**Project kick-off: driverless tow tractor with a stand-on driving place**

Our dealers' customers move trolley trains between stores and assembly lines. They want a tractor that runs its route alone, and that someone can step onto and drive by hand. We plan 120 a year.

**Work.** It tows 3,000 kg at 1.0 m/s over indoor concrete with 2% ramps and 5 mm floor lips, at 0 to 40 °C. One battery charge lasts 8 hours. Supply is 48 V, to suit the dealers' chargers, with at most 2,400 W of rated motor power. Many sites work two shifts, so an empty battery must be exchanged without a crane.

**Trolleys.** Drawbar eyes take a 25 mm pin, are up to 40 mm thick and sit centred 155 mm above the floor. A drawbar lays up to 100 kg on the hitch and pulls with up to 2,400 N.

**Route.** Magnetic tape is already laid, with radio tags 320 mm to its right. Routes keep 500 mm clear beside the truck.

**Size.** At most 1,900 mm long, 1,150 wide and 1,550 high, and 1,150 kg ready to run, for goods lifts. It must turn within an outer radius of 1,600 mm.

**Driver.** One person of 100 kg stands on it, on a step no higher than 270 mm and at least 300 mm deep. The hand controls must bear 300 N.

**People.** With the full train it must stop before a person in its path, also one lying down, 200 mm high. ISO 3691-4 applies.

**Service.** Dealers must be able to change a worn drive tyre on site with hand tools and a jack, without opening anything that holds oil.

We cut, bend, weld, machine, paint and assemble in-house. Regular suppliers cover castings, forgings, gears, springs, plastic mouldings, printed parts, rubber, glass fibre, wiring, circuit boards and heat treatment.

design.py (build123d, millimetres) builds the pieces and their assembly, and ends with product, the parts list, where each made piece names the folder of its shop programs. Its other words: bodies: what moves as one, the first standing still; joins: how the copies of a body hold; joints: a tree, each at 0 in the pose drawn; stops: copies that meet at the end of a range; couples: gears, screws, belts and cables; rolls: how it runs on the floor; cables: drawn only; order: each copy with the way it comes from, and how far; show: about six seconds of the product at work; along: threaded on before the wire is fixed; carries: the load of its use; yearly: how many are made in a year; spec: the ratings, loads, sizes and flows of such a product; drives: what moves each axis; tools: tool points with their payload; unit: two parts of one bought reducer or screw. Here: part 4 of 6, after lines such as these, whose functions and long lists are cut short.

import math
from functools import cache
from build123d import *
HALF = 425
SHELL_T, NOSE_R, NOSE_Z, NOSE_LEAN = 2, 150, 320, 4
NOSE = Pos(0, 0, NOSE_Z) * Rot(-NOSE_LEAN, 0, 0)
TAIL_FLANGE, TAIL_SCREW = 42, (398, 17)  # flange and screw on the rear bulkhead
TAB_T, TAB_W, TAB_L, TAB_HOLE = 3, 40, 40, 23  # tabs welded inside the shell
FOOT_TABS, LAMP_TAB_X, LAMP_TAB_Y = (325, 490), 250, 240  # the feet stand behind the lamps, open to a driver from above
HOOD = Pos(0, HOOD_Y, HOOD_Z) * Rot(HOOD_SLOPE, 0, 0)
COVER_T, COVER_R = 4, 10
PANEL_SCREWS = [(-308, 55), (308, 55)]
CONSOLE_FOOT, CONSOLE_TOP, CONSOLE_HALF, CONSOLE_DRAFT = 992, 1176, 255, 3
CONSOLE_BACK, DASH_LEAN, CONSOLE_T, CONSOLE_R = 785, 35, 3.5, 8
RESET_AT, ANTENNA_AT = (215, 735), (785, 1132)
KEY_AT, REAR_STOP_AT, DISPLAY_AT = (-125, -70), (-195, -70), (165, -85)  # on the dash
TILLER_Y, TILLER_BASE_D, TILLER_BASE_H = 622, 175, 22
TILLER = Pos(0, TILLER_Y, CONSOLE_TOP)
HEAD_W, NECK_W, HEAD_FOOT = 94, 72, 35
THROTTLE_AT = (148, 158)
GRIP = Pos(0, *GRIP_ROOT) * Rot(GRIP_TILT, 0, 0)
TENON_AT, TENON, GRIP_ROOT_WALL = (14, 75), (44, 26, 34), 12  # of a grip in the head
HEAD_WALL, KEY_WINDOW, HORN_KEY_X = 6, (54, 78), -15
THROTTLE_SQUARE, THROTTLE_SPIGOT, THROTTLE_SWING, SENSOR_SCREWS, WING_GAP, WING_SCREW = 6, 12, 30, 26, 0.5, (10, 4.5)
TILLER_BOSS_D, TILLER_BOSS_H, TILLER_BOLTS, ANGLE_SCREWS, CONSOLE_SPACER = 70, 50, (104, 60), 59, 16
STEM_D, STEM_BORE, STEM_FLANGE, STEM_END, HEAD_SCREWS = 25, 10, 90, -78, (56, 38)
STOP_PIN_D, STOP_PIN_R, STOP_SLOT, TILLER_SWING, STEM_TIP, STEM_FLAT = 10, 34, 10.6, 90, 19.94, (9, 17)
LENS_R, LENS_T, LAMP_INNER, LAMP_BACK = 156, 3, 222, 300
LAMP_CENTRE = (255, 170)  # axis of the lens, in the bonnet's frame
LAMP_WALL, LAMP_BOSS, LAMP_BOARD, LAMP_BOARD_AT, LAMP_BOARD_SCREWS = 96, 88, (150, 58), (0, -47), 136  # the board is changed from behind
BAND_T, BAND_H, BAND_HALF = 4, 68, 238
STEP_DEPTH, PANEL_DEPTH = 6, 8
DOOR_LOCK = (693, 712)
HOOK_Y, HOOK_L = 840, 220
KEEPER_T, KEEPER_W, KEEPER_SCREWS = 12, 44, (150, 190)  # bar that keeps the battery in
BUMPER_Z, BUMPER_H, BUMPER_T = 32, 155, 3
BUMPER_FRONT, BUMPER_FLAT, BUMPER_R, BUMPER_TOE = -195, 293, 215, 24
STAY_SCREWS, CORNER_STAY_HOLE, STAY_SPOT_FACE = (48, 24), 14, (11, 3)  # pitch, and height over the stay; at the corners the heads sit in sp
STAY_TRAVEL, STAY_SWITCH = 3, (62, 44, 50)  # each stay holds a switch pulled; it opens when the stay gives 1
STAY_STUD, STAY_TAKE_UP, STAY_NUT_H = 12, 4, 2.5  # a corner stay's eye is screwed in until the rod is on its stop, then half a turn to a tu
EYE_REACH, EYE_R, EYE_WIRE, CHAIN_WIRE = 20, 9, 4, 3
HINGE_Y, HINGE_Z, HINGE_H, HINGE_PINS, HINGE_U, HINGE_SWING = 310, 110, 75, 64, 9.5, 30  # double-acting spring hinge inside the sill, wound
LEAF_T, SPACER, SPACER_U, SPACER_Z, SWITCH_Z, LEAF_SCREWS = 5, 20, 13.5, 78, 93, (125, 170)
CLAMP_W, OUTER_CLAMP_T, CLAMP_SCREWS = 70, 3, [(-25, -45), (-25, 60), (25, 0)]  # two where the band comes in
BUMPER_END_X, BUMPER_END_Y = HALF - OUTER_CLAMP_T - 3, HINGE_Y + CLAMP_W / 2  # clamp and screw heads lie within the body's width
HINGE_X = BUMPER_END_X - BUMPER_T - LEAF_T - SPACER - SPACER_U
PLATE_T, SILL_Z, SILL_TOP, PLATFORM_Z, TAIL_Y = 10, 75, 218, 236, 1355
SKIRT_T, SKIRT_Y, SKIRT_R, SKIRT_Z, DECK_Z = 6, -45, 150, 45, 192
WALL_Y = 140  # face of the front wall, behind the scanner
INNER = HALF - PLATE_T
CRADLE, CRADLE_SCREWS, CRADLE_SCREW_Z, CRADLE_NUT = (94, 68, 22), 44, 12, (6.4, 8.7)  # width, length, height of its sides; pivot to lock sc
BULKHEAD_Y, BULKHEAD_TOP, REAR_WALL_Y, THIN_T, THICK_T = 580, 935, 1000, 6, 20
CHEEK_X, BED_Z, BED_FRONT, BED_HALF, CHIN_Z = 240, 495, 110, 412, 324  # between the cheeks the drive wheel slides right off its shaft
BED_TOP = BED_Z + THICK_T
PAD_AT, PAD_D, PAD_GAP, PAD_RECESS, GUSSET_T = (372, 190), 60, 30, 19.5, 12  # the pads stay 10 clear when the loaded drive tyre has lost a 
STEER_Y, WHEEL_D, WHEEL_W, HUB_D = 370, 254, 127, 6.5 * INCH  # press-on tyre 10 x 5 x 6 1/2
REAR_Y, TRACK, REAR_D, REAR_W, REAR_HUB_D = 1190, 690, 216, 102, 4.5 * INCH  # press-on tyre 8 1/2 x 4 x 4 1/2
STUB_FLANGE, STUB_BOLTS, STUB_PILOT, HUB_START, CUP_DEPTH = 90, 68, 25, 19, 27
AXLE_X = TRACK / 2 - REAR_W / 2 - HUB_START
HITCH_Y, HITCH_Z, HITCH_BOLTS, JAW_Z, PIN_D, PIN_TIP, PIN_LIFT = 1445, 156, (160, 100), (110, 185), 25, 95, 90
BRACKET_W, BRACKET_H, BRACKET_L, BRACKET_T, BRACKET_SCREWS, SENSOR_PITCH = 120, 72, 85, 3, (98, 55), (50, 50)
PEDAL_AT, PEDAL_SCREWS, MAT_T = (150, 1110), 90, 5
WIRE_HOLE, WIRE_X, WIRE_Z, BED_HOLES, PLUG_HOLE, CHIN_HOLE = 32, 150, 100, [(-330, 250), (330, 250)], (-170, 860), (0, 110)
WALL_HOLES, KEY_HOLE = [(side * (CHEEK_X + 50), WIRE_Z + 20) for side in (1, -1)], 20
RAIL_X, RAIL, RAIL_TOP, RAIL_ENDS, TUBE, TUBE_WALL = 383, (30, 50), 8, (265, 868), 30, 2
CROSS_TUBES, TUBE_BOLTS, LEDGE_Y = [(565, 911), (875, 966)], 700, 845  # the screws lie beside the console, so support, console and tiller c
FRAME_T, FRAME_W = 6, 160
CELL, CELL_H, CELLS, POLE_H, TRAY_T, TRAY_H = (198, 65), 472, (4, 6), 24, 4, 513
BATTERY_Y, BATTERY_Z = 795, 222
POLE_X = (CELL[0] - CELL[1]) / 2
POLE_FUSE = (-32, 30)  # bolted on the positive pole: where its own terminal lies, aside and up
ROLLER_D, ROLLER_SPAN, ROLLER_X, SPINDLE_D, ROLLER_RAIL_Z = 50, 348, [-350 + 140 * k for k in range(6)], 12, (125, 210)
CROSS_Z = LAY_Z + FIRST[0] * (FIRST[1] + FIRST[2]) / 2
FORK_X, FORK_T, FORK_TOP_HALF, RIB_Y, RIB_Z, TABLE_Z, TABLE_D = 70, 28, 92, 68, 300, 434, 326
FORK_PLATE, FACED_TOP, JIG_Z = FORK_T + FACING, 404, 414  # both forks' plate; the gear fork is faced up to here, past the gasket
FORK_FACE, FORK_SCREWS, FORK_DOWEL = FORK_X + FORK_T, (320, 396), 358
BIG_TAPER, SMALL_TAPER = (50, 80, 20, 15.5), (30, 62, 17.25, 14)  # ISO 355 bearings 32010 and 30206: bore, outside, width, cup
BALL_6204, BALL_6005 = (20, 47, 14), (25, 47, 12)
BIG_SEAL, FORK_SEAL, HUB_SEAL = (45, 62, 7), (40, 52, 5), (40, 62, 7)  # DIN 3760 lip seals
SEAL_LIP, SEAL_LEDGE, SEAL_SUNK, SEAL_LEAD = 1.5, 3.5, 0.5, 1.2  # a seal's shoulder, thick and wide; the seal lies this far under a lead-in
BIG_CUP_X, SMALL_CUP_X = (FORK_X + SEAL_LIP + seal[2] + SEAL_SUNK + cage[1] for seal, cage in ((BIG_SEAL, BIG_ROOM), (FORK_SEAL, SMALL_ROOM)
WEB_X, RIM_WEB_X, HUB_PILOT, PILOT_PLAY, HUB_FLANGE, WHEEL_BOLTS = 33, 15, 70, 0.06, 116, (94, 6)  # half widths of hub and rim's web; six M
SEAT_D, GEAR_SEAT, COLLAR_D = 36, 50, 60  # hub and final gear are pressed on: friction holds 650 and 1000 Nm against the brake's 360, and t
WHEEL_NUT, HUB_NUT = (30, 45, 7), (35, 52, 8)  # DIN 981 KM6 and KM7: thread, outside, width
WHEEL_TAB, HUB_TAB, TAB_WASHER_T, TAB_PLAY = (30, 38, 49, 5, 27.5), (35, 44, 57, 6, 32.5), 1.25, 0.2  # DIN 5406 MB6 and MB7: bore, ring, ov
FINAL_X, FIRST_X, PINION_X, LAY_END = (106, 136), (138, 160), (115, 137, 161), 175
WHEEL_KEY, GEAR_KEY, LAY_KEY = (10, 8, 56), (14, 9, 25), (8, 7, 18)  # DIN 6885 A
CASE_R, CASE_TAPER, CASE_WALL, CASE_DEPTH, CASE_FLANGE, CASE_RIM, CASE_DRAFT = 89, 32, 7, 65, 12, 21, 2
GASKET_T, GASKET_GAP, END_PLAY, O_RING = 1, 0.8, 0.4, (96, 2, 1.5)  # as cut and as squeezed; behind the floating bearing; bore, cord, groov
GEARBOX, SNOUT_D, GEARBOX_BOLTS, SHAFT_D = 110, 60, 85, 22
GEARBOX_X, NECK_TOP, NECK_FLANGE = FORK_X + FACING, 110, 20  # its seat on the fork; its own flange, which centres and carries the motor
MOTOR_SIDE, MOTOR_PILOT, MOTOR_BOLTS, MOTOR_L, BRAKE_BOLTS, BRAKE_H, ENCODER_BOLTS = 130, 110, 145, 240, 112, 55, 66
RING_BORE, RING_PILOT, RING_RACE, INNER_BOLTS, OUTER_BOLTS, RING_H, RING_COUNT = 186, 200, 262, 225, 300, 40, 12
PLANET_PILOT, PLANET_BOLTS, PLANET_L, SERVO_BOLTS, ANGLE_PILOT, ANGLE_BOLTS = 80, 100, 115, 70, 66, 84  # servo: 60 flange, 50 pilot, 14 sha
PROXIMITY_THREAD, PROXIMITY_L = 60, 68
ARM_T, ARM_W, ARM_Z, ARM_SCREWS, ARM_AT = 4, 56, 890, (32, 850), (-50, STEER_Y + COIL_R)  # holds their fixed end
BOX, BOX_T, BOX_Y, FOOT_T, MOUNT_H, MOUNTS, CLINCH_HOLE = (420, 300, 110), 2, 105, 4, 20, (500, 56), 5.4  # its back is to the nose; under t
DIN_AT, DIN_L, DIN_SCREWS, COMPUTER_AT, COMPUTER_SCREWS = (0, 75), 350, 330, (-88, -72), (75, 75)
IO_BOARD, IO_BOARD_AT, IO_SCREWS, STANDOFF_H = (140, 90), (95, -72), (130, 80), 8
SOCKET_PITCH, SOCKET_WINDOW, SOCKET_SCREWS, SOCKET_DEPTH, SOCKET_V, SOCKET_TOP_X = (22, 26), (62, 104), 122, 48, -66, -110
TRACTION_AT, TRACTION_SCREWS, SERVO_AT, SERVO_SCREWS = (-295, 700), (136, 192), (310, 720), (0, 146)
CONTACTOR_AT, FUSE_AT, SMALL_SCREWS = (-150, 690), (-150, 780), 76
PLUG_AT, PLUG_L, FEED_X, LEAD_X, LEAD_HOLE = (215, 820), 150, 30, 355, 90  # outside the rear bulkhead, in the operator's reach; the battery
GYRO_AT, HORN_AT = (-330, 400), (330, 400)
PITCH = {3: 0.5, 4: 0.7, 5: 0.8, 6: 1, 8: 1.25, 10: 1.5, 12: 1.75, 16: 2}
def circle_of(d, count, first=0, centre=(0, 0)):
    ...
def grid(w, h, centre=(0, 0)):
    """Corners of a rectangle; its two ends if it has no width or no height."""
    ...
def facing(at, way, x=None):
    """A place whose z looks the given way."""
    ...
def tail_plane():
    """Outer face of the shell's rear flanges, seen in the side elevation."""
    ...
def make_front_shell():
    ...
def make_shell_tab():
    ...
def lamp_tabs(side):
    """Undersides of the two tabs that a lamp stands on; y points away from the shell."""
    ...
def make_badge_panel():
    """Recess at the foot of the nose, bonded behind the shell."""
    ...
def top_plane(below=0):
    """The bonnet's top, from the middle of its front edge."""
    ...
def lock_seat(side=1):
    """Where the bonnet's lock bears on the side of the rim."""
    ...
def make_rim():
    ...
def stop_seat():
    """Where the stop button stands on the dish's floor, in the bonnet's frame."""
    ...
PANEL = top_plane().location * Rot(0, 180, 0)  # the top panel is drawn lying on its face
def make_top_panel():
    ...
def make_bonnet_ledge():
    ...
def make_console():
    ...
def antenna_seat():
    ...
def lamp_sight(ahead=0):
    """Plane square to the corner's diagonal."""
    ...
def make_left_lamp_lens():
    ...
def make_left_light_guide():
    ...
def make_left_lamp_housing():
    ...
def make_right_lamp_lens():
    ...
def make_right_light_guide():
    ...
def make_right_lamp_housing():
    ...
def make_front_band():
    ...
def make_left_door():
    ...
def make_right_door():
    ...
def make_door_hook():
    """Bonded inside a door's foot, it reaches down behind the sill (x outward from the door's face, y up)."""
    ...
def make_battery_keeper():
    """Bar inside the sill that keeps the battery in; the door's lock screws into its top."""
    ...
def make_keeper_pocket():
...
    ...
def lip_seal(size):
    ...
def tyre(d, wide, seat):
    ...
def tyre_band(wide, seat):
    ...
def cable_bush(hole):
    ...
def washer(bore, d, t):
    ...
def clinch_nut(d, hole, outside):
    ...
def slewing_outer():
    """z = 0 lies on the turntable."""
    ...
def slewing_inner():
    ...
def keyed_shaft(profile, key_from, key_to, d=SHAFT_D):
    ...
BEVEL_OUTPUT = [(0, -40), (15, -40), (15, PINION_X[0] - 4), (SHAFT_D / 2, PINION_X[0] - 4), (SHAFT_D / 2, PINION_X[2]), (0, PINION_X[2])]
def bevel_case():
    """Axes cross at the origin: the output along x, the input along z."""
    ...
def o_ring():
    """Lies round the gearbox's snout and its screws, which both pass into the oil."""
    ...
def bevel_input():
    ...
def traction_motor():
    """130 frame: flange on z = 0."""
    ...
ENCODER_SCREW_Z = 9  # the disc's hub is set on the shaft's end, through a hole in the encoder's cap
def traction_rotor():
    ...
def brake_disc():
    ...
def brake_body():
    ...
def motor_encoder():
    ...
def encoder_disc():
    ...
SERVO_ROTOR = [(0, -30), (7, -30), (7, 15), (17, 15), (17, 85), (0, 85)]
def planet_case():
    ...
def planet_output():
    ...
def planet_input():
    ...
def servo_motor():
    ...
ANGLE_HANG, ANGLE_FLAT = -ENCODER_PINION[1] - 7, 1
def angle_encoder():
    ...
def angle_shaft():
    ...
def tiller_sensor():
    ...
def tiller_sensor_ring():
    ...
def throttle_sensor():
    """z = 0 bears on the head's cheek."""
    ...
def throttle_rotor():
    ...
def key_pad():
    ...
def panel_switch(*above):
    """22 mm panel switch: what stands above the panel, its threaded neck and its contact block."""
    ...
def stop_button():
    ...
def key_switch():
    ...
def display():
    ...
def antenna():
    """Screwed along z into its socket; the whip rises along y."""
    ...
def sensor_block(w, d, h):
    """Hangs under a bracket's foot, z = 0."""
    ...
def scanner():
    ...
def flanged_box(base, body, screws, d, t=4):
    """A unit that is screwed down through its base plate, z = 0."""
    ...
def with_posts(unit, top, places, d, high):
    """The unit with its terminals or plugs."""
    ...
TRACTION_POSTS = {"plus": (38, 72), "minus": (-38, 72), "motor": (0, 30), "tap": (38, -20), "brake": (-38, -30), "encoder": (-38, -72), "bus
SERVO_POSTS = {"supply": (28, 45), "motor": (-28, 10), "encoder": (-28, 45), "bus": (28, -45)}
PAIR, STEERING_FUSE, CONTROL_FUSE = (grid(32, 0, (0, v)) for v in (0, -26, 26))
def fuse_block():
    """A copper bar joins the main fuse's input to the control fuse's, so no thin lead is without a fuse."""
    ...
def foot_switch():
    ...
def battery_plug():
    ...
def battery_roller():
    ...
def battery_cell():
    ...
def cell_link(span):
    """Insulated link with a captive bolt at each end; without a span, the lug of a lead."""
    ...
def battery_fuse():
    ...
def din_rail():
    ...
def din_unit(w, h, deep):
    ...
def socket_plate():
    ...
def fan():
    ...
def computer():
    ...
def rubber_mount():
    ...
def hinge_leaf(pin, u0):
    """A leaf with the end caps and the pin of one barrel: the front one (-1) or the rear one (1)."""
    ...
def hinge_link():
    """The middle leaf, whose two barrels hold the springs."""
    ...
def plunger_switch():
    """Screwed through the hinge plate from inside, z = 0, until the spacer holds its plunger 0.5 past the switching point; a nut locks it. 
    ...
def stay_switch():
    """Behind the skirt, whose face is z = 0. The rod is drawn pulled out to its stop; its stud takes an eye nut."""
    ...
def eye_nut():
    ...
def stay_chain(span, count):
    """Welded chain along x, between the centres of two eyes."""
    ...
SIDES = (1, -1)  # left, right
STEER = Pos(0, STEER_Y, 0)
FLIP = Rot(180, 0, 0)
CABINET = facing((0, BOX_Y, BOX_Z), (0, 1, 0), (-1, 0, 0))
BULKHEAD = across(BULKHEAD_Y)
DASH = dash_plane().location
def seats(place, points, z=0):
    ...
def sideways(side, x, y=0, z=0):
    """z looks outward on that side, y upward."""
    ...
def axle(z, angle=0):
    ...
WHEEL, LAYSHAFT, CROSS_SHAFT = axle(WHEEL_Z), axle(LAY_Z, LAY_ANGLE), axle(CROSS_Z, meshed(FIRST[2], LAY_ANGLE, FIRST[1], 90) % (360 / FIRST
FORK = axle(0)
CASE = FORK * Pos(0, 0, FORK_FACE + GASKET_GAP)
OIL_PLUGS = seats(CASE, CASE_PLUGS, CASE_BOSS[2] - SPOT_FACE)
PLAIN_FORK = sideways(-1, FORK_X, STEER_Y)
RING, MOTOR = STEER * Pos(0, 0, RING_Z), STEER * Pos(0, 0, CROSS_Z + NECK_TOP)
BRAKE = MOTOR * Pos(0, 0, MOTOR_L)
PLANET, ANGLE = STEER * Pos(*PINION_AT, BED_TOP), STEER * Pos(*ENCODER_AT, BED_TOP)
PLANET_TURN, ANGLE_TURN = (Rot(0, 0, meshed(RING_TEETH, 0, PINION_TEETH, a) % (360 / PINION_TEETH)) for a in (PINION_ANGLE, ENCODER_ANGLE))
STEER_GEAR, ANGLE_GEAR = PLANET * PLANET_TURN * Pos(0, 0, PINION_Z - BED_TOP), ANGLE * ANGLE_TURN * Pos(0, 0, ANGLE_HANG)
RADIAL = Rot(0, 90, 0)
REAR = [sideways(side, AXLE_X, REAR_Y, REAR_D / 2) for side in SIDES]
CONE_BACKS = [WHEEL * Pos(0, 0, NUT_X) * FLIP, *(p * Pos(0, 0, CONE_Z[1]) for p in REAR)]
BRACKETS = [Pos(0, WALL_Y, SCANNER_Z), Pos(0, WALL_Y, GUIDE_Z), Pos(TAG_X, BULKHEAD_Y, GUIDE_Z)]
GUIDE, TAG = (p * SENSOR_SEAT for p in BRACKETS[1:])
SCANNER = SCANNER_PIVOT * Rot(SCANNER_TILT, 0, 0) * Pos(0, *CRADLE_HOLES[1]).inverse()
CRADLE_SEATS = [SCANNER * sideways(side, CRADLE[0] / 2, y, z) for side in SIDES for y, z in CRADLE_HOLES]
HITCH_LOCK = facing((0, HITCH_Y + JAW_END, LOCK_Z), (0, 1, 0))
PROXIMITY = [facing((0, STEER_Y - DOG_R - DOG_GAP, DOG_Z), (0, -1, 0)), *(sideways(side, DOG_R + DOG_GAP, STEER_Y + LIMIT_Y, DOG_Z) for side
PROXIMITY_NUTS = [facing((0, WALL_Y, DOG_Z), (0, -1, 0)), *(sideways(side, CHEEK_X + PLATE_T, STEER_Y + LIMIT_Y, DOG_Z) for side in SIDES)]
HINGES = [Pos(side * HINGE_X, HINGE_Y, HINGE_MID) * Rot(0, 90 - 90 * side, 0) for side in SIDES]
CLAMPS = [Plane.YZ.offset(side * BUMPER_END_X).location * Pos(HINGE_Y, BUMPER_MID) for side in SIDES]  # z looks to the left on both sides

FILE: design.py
BAND_NUTS = [eye * Pos(0, 0, -deep) * FLIP for eye, deep in zip(band_eyes(), (2 * BUMPER_T, 2 * BUMPER_T, BUMPER_T + 0.09, BUMPER_T + 0.09))]
SKIRT_HOLLOW = SKIRT_R - SKIRT_T - math.sqrt((SKIRT_R - SKIRT_T) ** 2 - (STAY_SWITCH[0] / 2) ** 2)  # in a corner the switch bears on its two ends
STAY_SWITCHES = [eye * Pos(0, 0, -deep) for eye, deep in zip(skirt_eyes(), (0, 0, SKIRT_HOLLOW, SKIRT_HOLLOW))]
STAY_LOCK_NUTS = [switch * Pos(0, 0, STAY_TRAVEL + STAY_TAKE_UP) for switch in STAY_SWITCHES[2:]]
SKIRT_NUTS = [*(switch * Pos(0, 0, STAY_TRAVEL) for switch in STAY_SWITCHES[:2]), *(nut * Pos(0, 0, STAY_NUT_H) for nut in STAY_LOCK_NUTS)]
STAYS = [((a * Pos(0, 0, EYE_REACH)).position, (b * Pos(0, 0, EYE_REACH)).position) for a, b in zip(SKIRT_NUTS, BAND_NUTS)]
STIFFENER = across(BUMPER_FRONT)
CELL_PLACES = [((i - (CELLS[0] - 1) / 2) * CELL[0], BATTERY_Y + (j - (CELLS[1] - 1) / 2) * CELL[1]) for j in range(CELLS[1]) for i in range(CELLS[0])[::1 if j % 2 else -1]]  # in series
POLE_Z = BATTERY_Z + TRAY_T + CELL_H + POLE_H
LINKS = [Pos((a[0] + b[0]) / 2, a[1], POLE_Z) if a[1] == b[1] else Pos(a[0] + math.copysign(POLE_X, a[0]), (a[1] + b[1]) / 2, POLE_Z) * Rot(0, 0, 90) for a, b in zip(CELL_PLACES, CELL_PLACES[1:])]
BATTERY_POLES = [Pos(x + POLE_X, y, POLE_Z) for x, y in (CELL_PLACES[0], CELL_PLACES[-1])]
BATTERY_LUGS = [BATTERY_POLES[0] * Pos(POLE_FUSE[0], 0, POLE_FUSE[1]), BATTERY_POLES[1]]
LAMP_TABS = [tab for side in SIDES for tab in lamp_tabs(side)]
LAMP_BOARDS = [HOOD * facing((side * p.X, p.Y, p.Z), (side, -1, 0), (1, side, 0)) for side in SIDES for p in [lamp_sight(LAMP_BOSS - 1.6).from_local_coords(LAMP_BOARD_AT)]]
STOP_SEATS = [HOOD * stop_seat().location, DASH * Pos(*REAR_STOP_AT)]
SWITCH_SEATS = [DASH * Pos(*KEY_AT), Pos(*RESET_AT, CONSOLE_TOP)]
THROTTLE = [TILLER * sideways(side, NECK_W / 2, *THROTTLE_AT) for side in SIDES]
THROTTLE_SENSOR = THROTTLE[0] * Pos(0, 0, -HEAD_WALL) * FLIP
STEM_SEAT = TILLER * Pos(0, 0, TILLER_BASE_H + 8.5) * FLIP
SOCKET_PLATES = [CABINET * seat for seat in socket_seats()]
CLINCH_NUTS = [CABINET * seat * Pos(0, 0, -BOX_T) * FLIP for seat in CLINCH_SEATS]
DIN = CABINET * Pos(*DIN_AT, BOX_T)
DIN_UNITS = {"Radio": (-138, 40, 90, 72), "Brake relay": (-103, 22.5, 99, 90), "Safety controller": (-20, 135, 100, 88), "Converter": (85, 50, 110, 92), "Key relay": (125, 18, 90, 70)}  # place on the rail, width, height, depth
ON_RAIL = {name: DIN * Pos(x, 0) for name, (x, *_) in DIN_UNITS.items()}
COMPUTER, IO_PLACE = CABINET * Pos(*COMPUTER_AT, BOX_T), CABINET * Pos(*IO_BOARD_AT, STANDOFF_H)
TRACTION_DRIVE, SERVO_DRIVE, CONTACTOR, FUSE = (BULKHEAD * Pos(*at) for at in (TRACTION_AT, SERVO_AT, CONTACTOR_AT, FUSE_AT))
PLUG, FEED_BUSH, LEAD_BUSH = (facing((x, REAR_WALL_Y + THIN_T, PLUG_AT[1]), (0, 1, 0)) for x in (PLUG_AT[0], FEED_X, LEAD_X))
GYRO, HORN, PEDAL = Pos(*GYRO_AT, BED_TOP), Pos(*HORN_AT, BED_TOP), Pos(*PEDAL_AT, PLATFORM_Z)

BUSHES = [*(Pos(x, y, BED_TOP) for x, y in BED_HOLES), *seats(BULKHEAD, [PLUG_HOLE, (WIRE_X, WIRE_Z)]), across(REAR_WALL_Y) * Pos(WIRE_X, WIRE_Z), *seats(across(WALL_Y), WALL_HOLES), Pos(*CHIN_HOLE, CHIN_Z + 3),
          Pos(*ARM_AT, ARM_Z), FEED_BUSH]
TAIL_SEATS = seats(tail_plane().location, grid(2 * TAIL_SCREW[0], 0, (0, TAIL_SCREW[1])))
DOORS = [sideways(side, HALF) for side in SIDES]

if __name__ == "__main__":
    side_plate, cheek, gusset, rail, axle_plate, jaw, rib = make_side_plate(), make_cheek(), make_pad_gusset(), make_roller_rail(), make_axle_plate(), make_hitch_jaw(), make_fork_rib()
    tab, bracket, post, pad, cap, stub, rear_hub = make_shell_tab(), make_sensor_bracket(), make_stop_post(), make_anti_tip_pad(), make_hub_cap(), make_stub_axle(), make_rear_hub()
    hood_rail, cross_tube, lock_lug, panel_lug, tray_wall, keeper, hook = make_hood_rail(), make_cross_tube(), make_lock_lug(), make_panel_lug(), make_tray_wall(), make_battery_keeper(), make_door_hook()
    pocket, slack_switch, bridge, hinge_plate, bed_rail = make_keeper_pocket(), stay_switch(), make_sill_bridge(), make_hinge_plate(), make_bed_rail()
    spacer, inner_clamp, outer_clamp, wing, lamp_board = make_bumper_spacer(), make_inner_clamp(), make_outer_clamp(), make_throttle_wing(), make_lamp_board()
    frame_leaf, link, band_leaf, cell, cell_strap, lead_lug, sockets, mount = hinge_leaf(-1, 0), hinge_link(), hinge_leaf(1, SPACER_U - LEAF_T), battery_cell(), cell_link(CELL[1]), cell_link(0), socket_plate(), rubber_mount()
    long_stay, short_stay = stay_chain((STAYS[0][1] - STAYS[0][0]).length, 7), stay_chain((STAYS[2][1] - STAYS[2][0]).length, 5)
    stay_places = [Plane(a, x_dir=b - a, z_dir=(b - a).cross(Vector(0, 0, 1)).cross(b - a)).location for a, b in STAYS]
    small_tapers = [WHEEL * Pos(0, 0, -SMALL_CUP_X) * FLIP, *(p * q for p in REAR for q in (Pos(0, 0, HUB_START + CUP_DEPTH) * FLIP, Pos(0, 0, HUB_END - CUP_DEPTH)))]
    lay_bearings = [LAYSHAFT * Pos(0, 0, z) for z in (LAY_START, LAY_END - BALL_6204[2])]
    tiller_bearings = [TILLER * Pos(0, 0, z) for z in (TILLER_BASE_H - BALL_6005[2], -TILLER_BOSS_H)]
    two_down, two_across = grid(0, SMALL_SCREWS), grid(SMALL_SCREWS, 0)
    converter, safety_controller, radio, key_relay, brake_relay = (din_unit(*DIN_UNITS[name][1:]) for name in ("Converter", "Safety controller", "Radio", "Key relay", "Brake relay"))
    assembly = Compound(children=[
        *[along(x) * side_plate for x in (INNER, -HALF)],  # Side plate
        across(WALL_Y + PLATE_T) * make_front_wall(),  # Front wall-1
        across(BULKHEAD_Y + PLATE_T) * make_front_bulkhead(),  # Front bulkhead-1
        make_rear_bulkhead(),  # Rear bulkhead-1
        *[along(x) * cheek for x in (CHEEK_X, -CHEEK_X - PLATE_T)],  # Cheek
        *[Pos(x, y, BED_Z) * Rot(0, 0, 180 * (x < 0)) * bed_rail for x, y in BED_DOWELS],  # Bed rail
        STEER * Pos(0, 0, BED_Z) * make_drive_plate(),  # Drive plate-1
        *[Pos(x, y, BED_Z - 15) * tube(0, 8, 0, 30) for x, y in BED_DOWELS],  # Bed dowel
        *[Pos(x, y, BED_TOP) * cap_screw(10, 35) for x, y in BED_SCREWS],  # Bed screw
        make_nose_skirt(),  # Nose skirt-1
        Pos(0, 0, DECK_Z - SKIRT_T) * make_nose_deck(),  # Nose deck-1
        Pos(0, 0, CHIN_Z) * make_chin_plate(),  # Chin plate-1
        Pos(INNER, WALL_Y + PLATE_T, SILL_Z + GUSSET_T) * Rot(0, 180, 0) * gusset,  # Pad gusset-1
        Pos(-INNER, WALL_Y + PLATE_T, SILL_Z) * gusset,  # Pad gusset-2
        *[along(x) * bridge for x in (INNER - PLATE_T, -INNER)],  # Sill bridge
        *[along(x) * hinge_plate for x in (HINGE_X - PLATE_T, -HINGE_X)],  # Hinge plate
        *[Pos(s * PAD_AT[0], PAD_AT[1], PAD_GAP) * pad for s in SIDES],  # Anti-tip pad
        *[Pos(s * PAD_AT[0], PAD_AT[1], PAD_GAP + PAD_RECESS) * FLIP * washer(13, 24, 2.5) for s in SIDES],  # Pad washer
        *[Pos(s * PAD_AT[0], PAD_AT[1], PAD_GAP + PAD_RECESS - 2.5) * FLIP * cap_screw(12, 40) for s in SIDES],  # Pad screw
        *[across(y) * rail for y in (BATTERY_Y - ROLLER_SPAN / 2, BATTERY_Y + ROLLER_SPAN / 2 + PLATE_T)],  # Roller rail
        *[Pos(s * INNER, DOOR_LOCK[0]) * Rot(0, 0, s * 90) * pocket for s in SIDES],  # Keeper pocket
        *[along(x) * axle_plate for x in (AXLE_X - THICK_T, -AXLE_X)],  # Axle plate
        Pos(0, 0, PLATFORM_Z - THIN_T) * make_platform(),  # Platform-1
        across(TAIL_Y) * make_rear_plate(),  # Rear plate-1
        Pos(0, 0, PLATFORM_Z) * make_floor_mat(),  # Floor mat-1
        PEDAL * foot_switch(),  # Foot switch-1
        *[p * button_screw(6, 10) for p in seats(PEDAL, grid(PEDAL_SCREWS, 0), 4)],  # Foot switch screw
        *[p * cable_bush(WIRE_HOLE) for p in BUSHES],  # Cable bush
        LEAD_BUSH * cable_bush(LEAD_HOLE),  # Battery lead bush-1
        across(TAIL_Y + THICK_T) * Pos(0, HITCH_Z) * make_hitch_plate(),  # Hitch plate-1
        *[Pos(0, HITCH_Y, z) * jaw for z in JAW_Z],  # Hitch jaw
        *[p * hex_head(16, 40, 24, 10) for p in seats(facing((0, TAIL_Y + THICK_T, HITCH_Z), (0, 1, 0)), grid(*HITCH_BOLTS))],  # Hitch bolt
        Pos(0, HITCH_Y, PIN_TIP) * make_hitch_pin(),  # Hitch pin-1
        HITCH_LOCK * hitch_lock(),  # Hitch lock-1
        HITCH_LOCK * hitch_lock_pin(),  # Hitch lock pin-1
        *[p * stub for p in REAR],  # Stub axle
        *[q * FLIP * cap_screw(10, 35) for p in REAR for q in seats(p, circle_of(STUB_BOLTS, 4, 45), -THICK_T)],  # Axle screw
        *[p * rear_hub for p in REAR],  # Rear hub
        *[p * Pos(0, 0, HUB_START + REAR_W / 2) * tyre(REAR_D, REAR_W, REAR_HUB_D) for p in REAR],  # Rear tyre
        *[p * Pos(0, 0, HUB_START + REAR_W / 2) * tyre_band(REAR_W, REAR_HUB_D) for p in REAR],  # Rear tyre band
        *[p * Pos(0, 0, HUB_START + 0.5) * lip_seal(HUB_SEAL) for p in REAR],  # Hub seal
        *[p * taper_cup(SMALL_TAPER) for p in small_tapers],  # Small bearing cup
        *[p * taper_cone(SMALL_TAPER, SMALL_CONE_W) for p in small_tapers],  # Small bearing cone
        *[p * tab_washer(WHEEL_TAB, WHEEL_NUT) for p in CONE_BACKS],  # Wheel lock washer
        *[p * Pos(0, 0, TAB_WASHER_T) * shaft_nut(*WHEEL_NUT) for p in CONE_BACKS],  # Wheel nut
        *[p * cap for p in (WHEEL * Pos(0, 0, -FORK_X - FORK_PLATE) * FLIP, *(p * Pos(0, 0, HUB_END) for p in REAR))],  # Hub cap
        STEER * Pos(0, 0, TABLE_Z) * make_turntable(),  # Turntable-1
        FORK * Pos(0, 0, FORK_X) * make_gear_fork(),  # Gear fork-1
        *[across(STEER_Y + y) * rib for y in (-RIB_Y, RIB_Y + THICK_T)],  # Fork rib
        PLAIN_FORK * make_plain_fork(),  # Plain fork-1
        *[p * cap_screw(10, 45) for p in seats(PLAIN_FORK, PLAIN_SCREWS, FORK_PLATE)],  # Fork screw
        *[p * tube(0, 8, 0, 45) for p in seats(PLAIN_FORK, PLAIN_DOWELS, 2 - RIB_HOLE)],  # Fork dowel
        RING * slewing_outer(),  # Slewing ring gear-1
        RING * slewing_inner(),  # Slewing ring race-1
        *[p * FLIP * cap_screw(10, 35) for p in seats(STEER, circle_of(OUTER_BOLTS, RING_COUNT, 15), TABLE_Z)],  # Turntable screw
        *[p * cap_screw(10, 40) for p in seats(STEER, circle_of(INNER_BOLTS, RING_COUNT, 15), BED_TOP)],  # Slewing ring screw
        WHEEL * make_wheel_shaft(),  # Wheel shaft-1
        WHEEL * Pos(key_floor(SEAT_D, WHEEL_KEY), 0, 0) * parallel_key(WHEEL_KEY),  # Wheel key-1
        WHEEL * Pos(key_floor(GEAR_SEAT, GEAR_KEY), 0, sum(FINAL_X) / 2) * parallel_key(GEAR_KEY),  # Final gear key-1
        WHEEL * make_drive_hub(),  # Drive hub-1
        WHEEL * make_drive_rim(),  # Drive rim-1
        *[p * FLIP * cap_screw(10, 45) for p in seats(WHEEL, WHEEL_BOLT_HOLES, -RIM_WEB_X)],  # Wheel bolt
        WHEEL * tyre(WHEEL_D, WHEEL_W, HUB_D),  # Drive tyre-1
        WHEEL * tyre_band(WHEEL_W, HUB_D),  # Drive tyre band-1
        WHEEL * Pos(0, 0, -WEB_X) * FLIP * tab_washer(HUB_TAB, HUB_NUT),  # Hub lock washer-1
        WHEEL * Pos(0, 0, -WEB_X - TAB_WASHER_T) * FLIP * shaft_nut(*HUB_NUT),  # Hub nut-1
        WHEEL * make_setting_sleeve(),  # Setting sleeve-1
        WHEEL * Pos(0, 0, BIG_CUP_X) * taper_cup(BIG_TAPER),  # Big bearing cup-1
        WHEEL * Pos(0, 0, BIG_CUP_X) * taper_cone(BIG_TAPER, 20),  # Big bearing cone-1
        WHEEL * Pos(0, 0, FORK_X + SEAL_LIP) * lip_seal(BIG_SEAL),  # Oil seal-1
        WHEEL * Pos(0, 0, -FORK_X - SEAL_LIP) * FLIP * lip_seal(FORK_SEAL),  # Grease seal-1
        WHEEL * make_final_gear(),  # Final gear-1
        LAYSHAFT * make_layshaft(),  # Layshaft-1
        LAYSHAFT * Pos(key_floor(LAY_SEAT, LAY_KEY), 0, sum(FIRST_X) / 2 + 1) * parallel_key(LAY_KEY),  # First gear key-1
        LAYSHAFT * make_first_gear(),  # First gear-1
        *[p * ball_rings(BALL_6204, 28.6)[0] for p in lay_bearings],  # Layshaft bearing inner
        *[p * ball_rings(BALL_6204, 28.6)[1] for p in lay_bearings],  # Layshaft bearing outer
        CROSS_SHAFT * make_first_pinion(),  # First pinion-1
        CROSS_SHAFT * Pos(SHAFT_D / 2 + 8.5, 0, FIRST_HUB[1]) * RADIAL * set_screw(6, 6),  # Pinion screw-1
        STEER * Pos(0, 0, CROSS_Z) * bevel_case(),  # Bevel gearbox-1
        CROSS_SHAFT * keyed_shaft(BEVEL_OUTPUT, PINION_X[0] + 2, PINION_X[2] - 3),  # Bevel output-1
        STEER * Pos(0, 0, CROSS_Z) * bevel_input(),  # Bevel input-1
        axle(CROSS_Z) * Pos(0, 0, GEARBOX_X - O_RING[2] / 2) * o_ring(),  # Gearbox O-ring-1
        *[p * cap_screw(8, 40) for p in seats(FORK, GEARBOX_SCREWS, FORK_FACE)],  # Gearbox screw
        FORK * Pos(0, 0, FORK_FACE + (GASKET_GAP - GASKET_T) / 2) * make_case_gasket(),  # Case gasket-1
        CASE * make_gear_case(),  # Gear case-1
        *[p * cap_screw(6, 25) for p in seats(CASE, CASE_SCREWS, CASE_FLANGE - SPOT_FACE)],  # Case screw
        *[p * tube(0, 6, 0, 24) for p in seats(CASE, CASE_DOWELS, -14)],  # Case dowel
        OIL_PLUGS[0] * hex_head(12, 12, 17, 7),  # Drain plug-1
        OIL_PLUGS[1] * hex_head(12, 12, 17, 7),  # Level plug-1
        OIL_PLUGS[2] * hex_head(12, 12, 17, 12),  # Breather-1
        MOTOR * traction_motor(),  # Traction motor-1
        MOTOR * traction_rotor(),  # Traction rotor-1
        *[p * cap_screw(8, 30) for p in seats(MOTOR, circle_of(MOTOR_BOLTS, 4, 45), 12)],  # Motor screw
        BRAKE * brake_body(),  # Brake-1
        BRAKE * brake_disc(),  # Brake disc-1
        *[p * cap_screw(6, 65) for p in seats(BRAKE, circle_of(BRAKE_BOLTS, 3), BRAKE_H)],  # Brake screw
        BRAKE * Pos(0, 0, BRAKE_H) * motor_encoder(),  # Motor encoder-1
        BRAKE * Pos(0, 0, BRAKE_H) * encoder_disc(),  # Motor encoder disc-1
        BRAKE * Pos(9, 0, BRAKE_H + ENCODER_SCREW_Z) * RADIAL * set_screw(4, 4),  # Encoder disc screw-1
        *[p * cap_screw(4, 10) for p in seats(BRAKE, grid(0, ENCODER_BOLTS), BRAKE_H + 3)],  # Motor encoder screw
        PLANET * planet_case(),  # Steering gearbox-1
        PLANET * PLANET_TURN * planet_output(),  # Steering output-1
        PLANET * planet_input(),  # Steering input-1
        STEER_GEAR * make_steering_pinion(),  # Steering pinion-1
        STEER_GEAR * FLIP * washer(9, 28, 3),  # Pinion washer-1
        STEER_GEAR * FLIP * Pos(0, 0, 3) * cap_screw(8, 20),  # Pinion end screw-1
        *[p * cap_screw(6, 25) for p in seats(PLANET, circle_of(PLANET_BOLTS, 4, 45), 10)],  # Steering gearbox screw
        PLANET * Pos(0, 0, PLANET_L) * servo_motor(),  # Steering motor-1
        PLANET * Pos(0, 0, PLANET_L) * keyed_shaft(SERVO_ROTOR, -28, -8, 14),  # Steering rotor-1
        *[p * cap_screw(5, 16) for p in seats(PLANET, circle_of(SERVO_BOLTS, 4, 45), PLANET_L + 7)],  # Steering motor screw
        ANGLE * angle_encoder(),  # Steering encoder-1
        ANGLE * ANGLE_TURN * angle_shaft(),  # Steering encoder shaft-1
        ANGLE_GEAR * make_encoder_pinion(),  # Encoder pinion-1
        ANGLE_GEAR * Pos(15 - ANGLE_FLAT, 0, ENCODER_HUB[1]) * RADIAL * set_screw(5, 10),  # Encoder pinion screw-1
        *[p * cap_screw(5, 16) for p in seats(ANGLE, circle_of(ANGLE_BOLTS, 3, 90), 5)],  # Steering encoder screw
        *[p * post for p in seats(STEER, POSTS, BED_Z)],  # Stop post
        *[p * cap_screw(12, 40) for p in seats(STEER, POSTS, BED_TOP)],  # Stop post screw
        *[p * lathe_part((0, 0), (6, 0), (6, PROXIMITY_THREAD), (4, PROXIMITY_THREAD), (4, PROXIMITY_L), (0, PROXIMITY_L)) for p in PROXIMITY],  # Proximity switch
        *[p * hex_nut(12, 17, 4) for p in PROXIMITY_NUTS],  # Proximity nut
        BRACKETS[0] * make_scanner_bracket(),  # Scanner bracket-1
        *[p * bracket for p in BRACKETS[1:]],  # Sensor bracket
        *[q * cap_screw(6, 12) for p in BRACKETS for q in seats(p * Plane.XZ.location, bracket_holes(0, 0), BRACKET_T)],  # Bracket screw
        SCANNER * make_scanner_cradle(),  # Scanner cradle-1
        *[p * Pos(0, 0, -BRACKET_T) * FLIP * clinch_nut(5, *CRADLE_NUT) for p in CRADLE_SEATS],  # Cradle nut
        *[p * Pos(0, 0, BRACKET_T) * washer(5.3, 10, 1) for p in CRADLE_SEATS],  # Cradle washer
        *[p * Pos(0, 0, BRACKET_T + 1) * cap_screw(5, 10) for p in CRADLE_SEATS],  # Cradle screw
        SCANNER * scanner(),  # Scanner-1
        GUIDE * Pos(0, 0, -BRACKET_T) * sensor_block(200, 36, 26),  # Guide sensor-1
        TAG * Pos(0, 0, -BRACKET_T) * sensor_block(80, 70, 26),  # Tag reader-1
        *[q * cap_screw(5, 10) for p in (SCANNER * Pos(0, 0, -BRACKET_T) * FLIP, GUIDE, TAG) for q in seats(p, grid(SENSOR_PITCH[0], 0))],  # Sensor screw
        make_cable_arm(),  # Cable arm-1
        GYRO * flanged_box((50, 92), (50, 58, 32), two_down, 5),  # Gyroscope-1
        HORN * with_posts(flanged_box((40, 92), (40, 50, 12), two_down, 5), 12, [(0, 0)], 58, 34),  # Horn-1
        TRACTION_DRIVE * with_posts(flanged_box((156, 212), (118, 204, 66), grid(*TRACTION_SCREWS), 6, 10), 66, TRACTION_POSTS.values(), 22, 10),  # Traction drive-1
        SERVO_DRIVE * with_posts(flanged_box((96, 162), (96, 128, 36), grid(*SERVO_SCREWS), 5), 36, SERVO_POSTS.values(), 16, 10),  # Steering drive-1
        CONTACTOR * with_posts(flanged_box((92, 50), (60, 50, 70), two_across, 5), 70, PAIR, 14, 12),  # Contactor-1
        FUSE * fuse_block(),  # Main fuse-1
        *[q * cap_screw(5, 12) for p, at in ((GYRO, two_down), (HORN, two_down), (SERVO_DRIVE, grid(*SERVO_SCREWS)), (CONTACTOR, two_across), (FUSE, two_across), (BULKHEAD, ARM_HOLES)) for q in seats(p, at, 4)],  # Unit screw
        *[p * cap_screw(6, 20) for p in seats(TRACTION_DRIVE, grid(*TRACTION_SCREWS), 10)],  # Traction drive screw
        PLUG * battery_plug(),  # Battery plug-1
        *[p * cap_screw(6, 35) for p in seats(PLUG, grid(0, SMALL_SCREWS / 2), 26)],  # Battery plug screw
        *[Pos(x, y, BED_TOP) * mount for x, y in MOUNT_PLACES],  # Rubber mount
        CABINET * make_cabinet(),  # Cabinet-1
        Pos(0, BOX_Y + BOX[2] / 2, BED_TOP + MOUNT_H) * make_cabinet_foot(),  # Cabinet foot-1
        *[Pos(x, y, BED_TOP + MOUNT_H + FOOT_T) * cap_screw(6, 12) for x, y in MOUNT_PLACES],  # Cabinet screw
        *[p * clinch_nut(4, CLINCH_HOLE, 7.9) for p in CLINCH_NUTS],  # Clinch nut
        CABINET * make_cabinet_lid(),  # Cabinet lid-1
        *[CABINET * p * button_screw(4, 8) for p in lid_screw_seats(BOX_T + 0.2)],  # Lid screw
        DIN * din_rail(),  # DIN rail-1
        *[p * button_screw(4, 5) for p in seats(DIN, grid(DIN_SCREWS, 0), 1)],  # DIN rail screw
        ON_RAIL["Converter"] * converter,  # Converter-1
        ON_RAIL["Safety controller"] * safety_controller,  # Safety controller-1
        ON_RAIL["Radio"] * radio,  # Radio-1
        ON_RAIL["Key relay"] * key_relay,  # Key relay-1
        ON_RAIL["Brake relay"] * brake_relay,  # Brake relay-1
        COMPUTER * computer(),  # Computer-1
        *[p * FLIP * cap_screw(4, 8) for p in seats(COMPUTER, grid(*COMPUTER_SCREWS), -BOX_T)],  # Computer screw
        *[p * tube(3, 4.2, 0, STANDOFF_H) for p in seats(IO_PLACE, grid(*IO_SCREWS), -STANDOFF_H)],  # Standoff
        IO_PLACE * make_io_board(),  # IO board-1
        *[p * cap_screw(3, 6) for p in seats(IO_PLACE, grid(*IO_SCREWS), 1.6)],  # Board screw
        *[p * sockets for p in SOCKET_PLATES],  # Socket plate
        *[q * button_screw(4, 8) for p in SOCKET_PLATES for q in seats(p, grid(0, SOCKET_SCREWS), 4)],  # Socket plate screw
        CABINET * FAN_SEAT * fan(),  # Fan-1
        *[p * cap_screw(4, 30) for p in seats(CABINET * FAN_SEAT, FAN_HOLES, 25)],  # Fan screw
        *[across(BATTERY_Y) * Pos(x, ROLLER_Z) * battery_roller() for x in ROLLER_X],  # Battery roller
        Pos(0, BATTERY_Y, BATTERY_Z) * make_tray_floor(),  # Tray floor-1
        *[Pos(0, BATTERY_Y, BATTERY_Z + TRAY_T) * Rot(0, 0, a) * tray_wall for a in (0, 180)],  # Tray wall
        *[Pos(x, y, BATTERY_Z + TRAY_T) * cell for x, y in CELL_PLACES],  # Cell
        *[p * cell_strap for p in LINKS],  # Cell link
        BATTERY_POLES[0] * battery_fuse(),  # Battery fuse-1
        *[p * lead_lug for p in BATTERY_LUGS],  # Battery lug
        *[sideways(s, INNER - KEEPER_T, DOOR_LOCK[0]) * keeper for s in SIDES],  # Battery keeper
        *[sideways(s, HALF, DOOR_LOCK[0], z) * button_screw(8, 20) for s in SIDES for z in KEEPER_SCREWS],  # Keeper screw
        DOORS[0] * make_left_door(),  # Left door-1
        DOORS[1] * make_right_door(),  # Right door-1
        *[Plane((s * HALF, HOOK_Y, 0), x_dir=(s, 0, 0), z_dir=(0, -s, 0)).location * hook for s in SIDES],  # Door hook

        *[p * lock for p in (*(sideways(s, HALF - STEP_DEPTH, *DOOR_LOCK) for s in SIDES), *(HOOD * lock_seat(s).location for s in SIDES)) for lock in [lathe_part((0, 3), (3, 3), (3, 4), (9, 4), (11, 1.5), (11, 0), *shank(8, 16))]],  # Cover lock
        NOSE * make_front_shell(),  # Front shell-1
        NOSE * make_badge_panel(),  # Badge panel-1
        *[p * tab for p in (*(Pos(s * (HALF - SHELL_T), y, BED_TOP) * Rot(0, 0, s * 90) for s in SIDES for y in FOOT_TABS), *LAMP_TABS)],  # Shell tab
        *[Pos(x, y, BED_TOP + TAB_T) * cap_screw(6, 12) for x, y in TAB_PLACES],  # Shell screw
        *[p * button_screw(6, 10) for p in TAIL_SEATS],  # Shell tail screw
        HOOD * make_left_lamp_housing(),  # Left lamp housing-1
        HOOD * make_right_lamp_housing(),  # Right lamp housing-1
        HOOD * make_left_lamp_lens(),  # Left lamp lens-1
        HOOD * make_right_lamp_lens(),  # Right lamp lens-1
        HOOD * make_left_light_guide(),  # Left light guide-1
        HOOD * make_right_light_guide(),  # Right light guide-1
        *[p * lamp_board for p in LAMP_BOARDS],  # Lamp board
        *[q * FLIP * tapping_screw(9.5) for p in LAMP_BOARDS for q in seats(p, grid(LAMP_BOARD_SCREWS, 0))],  # Lamp board screw
        *[p * Pos(0, TAB_HOLE, TAB_T) * FLIP * tube(6, 8, -12, 0) for p in LAMP_TABS],  # Lamp insert
        *[p * Pos(0, TAB_HOLE, 0) * FLIP * cap_screw(6, 12) for p in LAMP_TABS],  # Lamp screw
        HOOD * across(LAMP_CENTRE[1] - LENS_R + BAND_T) * Pos(0, -BAND_H / 2) * make_front_band(),  # Front band-1
        *[HOOD * across(RAIL_ENDS[1]) * Pos(s * (RAIL_X + RAIL[0] / 2), RAIL_TOP - RAIL[1] / 2) * hood_rail for s in SIDES],  # Hood rail
        Pos(0, *CROSS_TUBES[0]) * Rot(90, 0, 0) * cross_tube,  # Cross tube-1
        Pos(0, *CROSS_TUBES[1]) * cross_tube,  # Cross tube-2
        *[p * cap_screw(6, 10) for p in (*seats(across(BULKHEAD_Y - TUBE_WALL), grid(TUBE_BOLTS, 0, (0, CROSS_TUBES[0][1]))), *seats(Pos(0, *CROSS_TUBES[1]), grid(TUBE_BOLTS, 0), TUBE_WALL - TUBE / 2))],  # Hood support screw
        make_console_frame(),  # Console frame-1
        *[HOOD * lock_seat(s).location * lock_lug for s in SIDES],  # Lock lug
        *[Pos(x, 0, 0) * panel_lug for x, _ in PANEL_SCREWS],  # Panel lug
        HOOD * make_rim(),  # Rim-1
        HOOD * PANEL * make_top_panel(),  # Top panel-1
        HOOD * top_plane(2 * COVER_T).location * make_bonnet_ledge(),  # Bonnet ledge-1
        *[panel_screw_seat(x) * washer(6.4, 12, 1.6) for x, _ in PANEL_SCREWS],  # Panel washer
        *[panel_screw_seat(x) * Pos(0, 0, 1.6) * button_screw(6, 12) for x, _ in PANEL_SCREWS],  # Panel screw
        make_console(),  # Console-1
        *[p * tube(22.4, 60, 0, 2) for p in STOP_SEATS],  # Stop collar
        *[p * Pos(0, 0, 2) * stop_button() for p in STOP_SEATS],  # Stop button
        SWITCH_SEATS[0] * key_switch(),  # Key switch-1
        SWITCH_SEATS[1] * panel_switch((20, 0), (19, 4), (14, 4), (14, 5), (0, 5)),  # Reset button-1
        *[p * Pos(0, 0, -t) * FLIP * hex_nut(22, 27, 5) for p, t in zip([*STOP_SEATS, *SWITCH_SEATS, DASH * Pos(*DISPLAY_AT)], (COVER_T, *[CONSOLE_T] * 4))],  # Switch nut
        DASH * Pos(*DISPLAY_AT) * display(),  # Display-1
        antenna_seat().location * lathe_part((0, -16), (4, -16), (4, 0), (7, 0), (7, 1.5), (2.5, 1.5), (2.5, -7), (0, -7)),  # Antenna socket-1
        antenna_seat().location * Pos(0, 0, -CONSOLE_T) * FLIP * hex_nut(8, 13, 4),  # Antenna nut-1
        antenna_seat().location * Pos(0, 0, 1.5) * antenna(),  # Antenna-1
        TILLER * make_tiller_housing(),  # Tiller housing-1
        *[p * tube(8.4, CONSOLE_SPACER, -CONSOLE_T, 0) for p in seats(TILLER, grid(*TILLER_BOLTS))],  # Console spacer
        *[p * FLIP * cap_screw(8, 20) for p in seats(TILLER, grid(*TILLER_BOLTS), -CONSOLE_T - FRAME_T)],  # Tiller housing screw
        *[p * ball_rings(BALL_6005, 32)[0] for p in tiller_bearings],  # Tiller bearing inner
        *[p * ball_rings(BALL_6005, 32)[1] for p in tiller_bearings],  # Tiller bearing outer
        TILLER * Pos(0, 0, TILLER_BASE_H - 0.5) * make_friction_ring(),  # Friction ring-1
        TILLER * make_tiller_stem(),  # Tiller stem-1
        TILLER * Pos(0, -STOP_PIN_R, TILLER_BASE_H - 4) * tube(0, STOP_PIN_D, 0, 16),  # Tiller stop pin-1
        TILLER * Pos(0, 0, -TILLER_BOSS_H) * FLIP * shaft_nut(25, 38, 9),  # Tiller nut-1
        TILLER * tiller_sensor(),  # Tiller sensor-1
        TILLER * tiller_sensor_ring(),  # Tiller sensor ring-1
        *[p * FLIP * cap_screw(4, 35) for p in seats(TILLER, grid(ANGLE_SCREWS, 0), STEM_END)],  # Tiller sensor screw
        TILLER * make_tiller_head(),  # Tiller head-1
        TILLER * GRIP * make_left_grip(),  # Left grip-1
        TILLER * GRIP * make_right_grip(),  # Right grip-1
        *[TILLER * Pos(s * HEAD_SCREWS[0] / 2, j * HEAD_SCREWS[1] / 2, z) * FLIP * tube(5, 6, -9, 0) for j, z in ((-1, HEAD_FOOT), (1, TENON_AT[1] - TENON[1] / 2)) for s in SIDES],  # Tiller insert
        *[p * cap_screw(5, 12) for p in seats(STEM_SEAT, grid(HEAD_SCREWS[0], 0, (0, HEAD_SCREWS[1] / 2)))],  # Tiller head screw
        *[p * cap_screw(5, 40) for p in seats(STEM_SEAT, grid(HEAD_SCREWS[0], 0, (0, -HEAD_SCREWS[1] / 2)))],  # Grip screw
        TILLER * key_slope().location * key_pad(),  # Key pad-1
        TILLER * head_slope().location * Pos(HORN_KEY_X, 0) * lathe_part((0, -18), (6, -18), (6, -12), (6.55, -8.05), (6, -8.05), (6, 0), (11, 0), (10, 3), (0, 4)),  # Horn key-1
        THROTTLE_SENSOR * throttle_sensor(),  # Throttle sensor-1
        THROTTLE_SENSOR * throttle_rotor(),  # Throttle rotor-1
        *[p * cap_screw(3, 8) for p in seats(THROTTLE[0], grid(0, SENSOR_SCREWS), -3)],  # Throttle sensor screw
        TILLER * sideways(1, 0, *THROTTLE_AT) * make_throttle_shaft(),  # Throttle shaft-1
        *[p * Pos(0, 0, WING_GAP) * wing for p in THROTTLE],  # Throttle wing
        *[p * facing((0, -WING_SCREW[0], WING_GAP + WING_SCREW[1]), (0, -1, 0)) * tapping_screw(16) for p in THROTTLE],  # Wing screw
        *[p * frame_leaf for p in HINGES],  # Hinge frame leaf
        *[p * link for p in HINGES],  # Hinge link
        *[p * band_leaf for p in HINGES],  # Hinge band leaf
        *[sideways(-s, PLATE_T - HINGE_X, HINGE_Y, z) * cap_screw(4, 14) for s in SIDES for z in LEAF_SCREWS],  # Hinge screw
        *[Pos(s * (HINGE_X + SPACER_U + SPACER / 2), HINGE_Y, SPACER_Z) * Rot(0, 0, 90 - 90 * s) * spacer for s in SIDES],  # Bumper spacer
        *[sideways(s, HINGE_X + SPACER_U + TUBE_WALL, HINGE_Y, z) * cap_screw(4, 6) for s in SIDES for z in LEAF_SCREWS],  # Spacer screw
        *[p * Pos(0, 0, z) * inner_clamp for p, z in zip(CLAMPS, (-BUMPER_T - LEAF_T, BUMPER_T))],  # Inner clamp
        *[p * Pos(0, 0, z) * outer_clamp for p, z in zip(CLAMPS, (0, -OUTER_CLAMP_T))],  # Outer clamp
        *[sideways(s, BUMPER_END_X + OUTER_CLAMP_T, HINGE_Y + u, BUMPER_MID + v) * button_screw(5, 12) for s in SIDES for u, v in CLAMP_SCREWS],  # Clamp screw
        *[sideways(s, HINGE_X - PLATE_T, HINGE_Y, SWITCH_Z) * plunger_switch() for s in SIDES],  # Bumper switch
        *[sideways(s, HINGE_X - PLATE_T - 4, HINGE_Y, SWITCH_Z) * hex_nut(12, 17, 4) for s in SIDES],  # Bumper switch nut
        make_bumper_band(),  # Bumper band-1
        STIFFENER * Pos(0, 0, -2 * BUMPER_T) * make_band_stiffener(),  # Band stiffener-1
        *[p * button_screw(5, 12) for p in (*band_eyes(), *seats(STIFFENER, STIFFENER_SCREWS))],  # Band screw
        *[p * FLIP * lock_nut() for p in seats(STIFFENER, STIFFENER_SCREWS, -2 * BUMPER_T)],  # Band nut
        *[p * eye_nut() for p in (*BAND_NUTS, *SKIRT_NUTS)],  # Eye nut
        *[p * hex_nut(5, 8, STAY_NUT_H) for p in STAY_LOCK_NUTS],  # Stay lock nut
        *[p * slack_switch for p in STAY_SWITCHES],  # Stay switch
        *[q * button_screw(5, 12) for k, p in enumerate(skirt_eyes()) for q in seats(p, STAY_SWITCH_SCREWS, -STAY_SPOT_FACE[1] * (k > 1))],  # Stay switch screw
        *[p * long_stay for p in stay_places[:2]],  # Middle stay
        *[p * short_stay for p in stay_places[2:]],  # Corner stay
    ])


# ---------------------------------------------------------------- Product
S235, DC01, ALLOY, CASE_STEEL = "mild steel S235", "steel DC01", "alloy steel 42CrMo4", "case-hardening steel 16MnCr5"
YELLOW, BLACK, GREY, ZINC = "#f2b200 paint", "black paint", "#34363a paint", "zinc steel"
LEFT, RIGHT, FORE, AFT, ABOVE, BELOW = (1, 0, 0), (-1, 0, 0), (0, -1, 0), (0, 1, 0), (0, 0, 1), (0, 0, -1)


def made(material, finish, *names, **more):
    return {name: {"folder": name.lower().replace(" ", "_").replace("-", "_"), "material": material, "finish": finish, **more} for name in names}


def bought(what, material, finish, grams, threads=(), **more):
    return {"bought": what, "material": material, "finish": finish, "grams": grams, **({"threads": list(threads)} if threads else {}), **more}


def threads(d, z0, z1, places=((0, 0),), plane=Plane.XY, male=False, pitch=None):
    ends = lambda u, v, z: list(plane.from_local_coords((u, v, z)))
    return [{"male": male, "d": d, "pitch": pitch or PITCH[d], "from": ends(u, v, z0), "to": ends(u, v, z1)} for u, v in places]


def of(name, last=1, first=1):
    return [f"{name}-{k}" for k in range(first, last + 1)]


def one(*names):
    return [f"{name}-1" for name in names]


def joined(how, copy, *others):
    return [[copy, other, how] for other in others]


def put(copies, way, travel):
    return {"put": [copies] if isinstance(copies, str) else copies, "from": list(way), "travel": travel}


def led(copies, *moves):
    """Comes in by several moves, which are listed from its place outward."""
    return {"put": [copies] if isinstance(copies, str) else copies, "path": [list(move) for move in moves]}


def first(*copies):
    return {"put": list(copies)}


def group(name, steps, way, travel):
    return [{"group": name, "steps": steps}, put("@" + name, way, travel)]


def way_of(place, axis=(0, 0, 1)):
    return list((place * Pos(*axis)).position - place.position)


def hinge(name, on, moves, at, axis, **more):
    return {"name": name, "type": "hinge", "on": on, "moves": moves, "at": list(at), "axis": list(axis), **more}


STANDARD = {  # screws that go into metal are set in medium threadlocker, which the joins don't list
    "ISO4762 M3x6": ["Board screw"], "ISO4762 M3x8": ["Throttle sensor screw"], "ISO4762 M4x6": ["Spacer screw"], "ISO4762 M4x8": ["Computer screw"], "ISO4762 M4x10": ["Motor encoder screw"],
    "ISO4762 M4x30": ["Fan screw"], "ISO4762 M4x35": ["Tiller sensor screw"], "ISO4762 M5x10": ["Sensor screw", "Cradle screw"],
    "ISO4762 M5x12": ["Unit screw", "Tiller head screw"], "ISO4762 M4x14": ["Hinge screw"], "ISO4762 M5x16": ["Steering motor screw", "Steering encoder screw"],
    "ISO4762 M5x40": ["Grip screw"], "ISO4762 M6x10": ["Hood support screw"], "ISO4762 M6x12": ["Cabinet screw", "Bracket screw", "Shell screw", "Lamp screw"], "ISO4762 M6x20": ["Traction drive screw"],
    "ISO4762 M6x25": ["Case screw", "Steering gearbox screw"], "ISO4762 M6x35": ["Battery plug screw"], "ISO4762 M6x65": ["Brake screw"], "ISO4762 M8x20": ["Tiller housing screw", "Pinion end screw"],
    "ISO4762 M8x30": ["Motor screw"], "ISO4762 M8x40": ["Gearbox screw"], "ISO4762 M10x35": ["Axle screw", "Turntable screw", "Bed screw"], "ISO4762 M10x40": ["Slewing ring screw"],
    "ISO4762 M10x45": ["Fork screw", "Wheel bolt"],
    "ISO4762 M12x40": ["Stop post screw", "Pad screw"], "ISO4017 M16x40": ["Hitch bolt"],
    "ISO7380 M4x5": ["DIN rail screw"], "ISO7380 M4x8": ["Lid screw", "Socket plate screw"], "ISO7380 M5x12": ["Band screw", "Clamp screw", "Stay switch screw"],
    "ISO7380 M6x10": ["Foot switch screw", "Shell tail screw"], "ISO7380 M6x12": ["Panel screw"], "ISO7380 M8x20": ["Keeper screw"],
    "ISO4026 M4x4": ["Encoder disc screw"], "ISO4026 M5x10": ["Encoder pinion screw"], "ISO4026 M6x6": ["Pinion screw"], "TAPPING 2.9x9.5": ["Lamp board screw"], "TAPPING 2.9x16": ["Wing screw"],
    "CLINCH M4": ["Clinch nut"], "CLINCH M5": ["Cradle nut"], "ISO7089 M5": ["Cradle washer"], "ISO7040 M5": ["Band nut"], "ORING 96x2": ["Gearbox O-ring"], "ISO4035 M5": ["Stay lock nut"], "ISO4035 M8": ["Antenna nut"], "INSERT M5x9": ["Tiller insert"], "STANDOFF M3x8": ["Standoff"],
    "ISO7089 M6": ["Panel washer"], "ISO7089 M12": ["Pad washer"], "ISO2338 10x16": ["Tiller stop pin"], "ISO2338 8x45": ["Fork dowel"], "ISO2338 8x30": ["Bed dowel"], "ISO2338 6x24": ["Case dowel"],
    "BEARING 6204": ["Layshaft bearing inner", "Layshaft bearing outer"], "BEARING 6005": ["Tiller bearing inner", "Tiller bearing outer"]}
STEEL, ALUMINIUM, DARK = "steel C45", "aluminium 6061-T6", "black plastic"
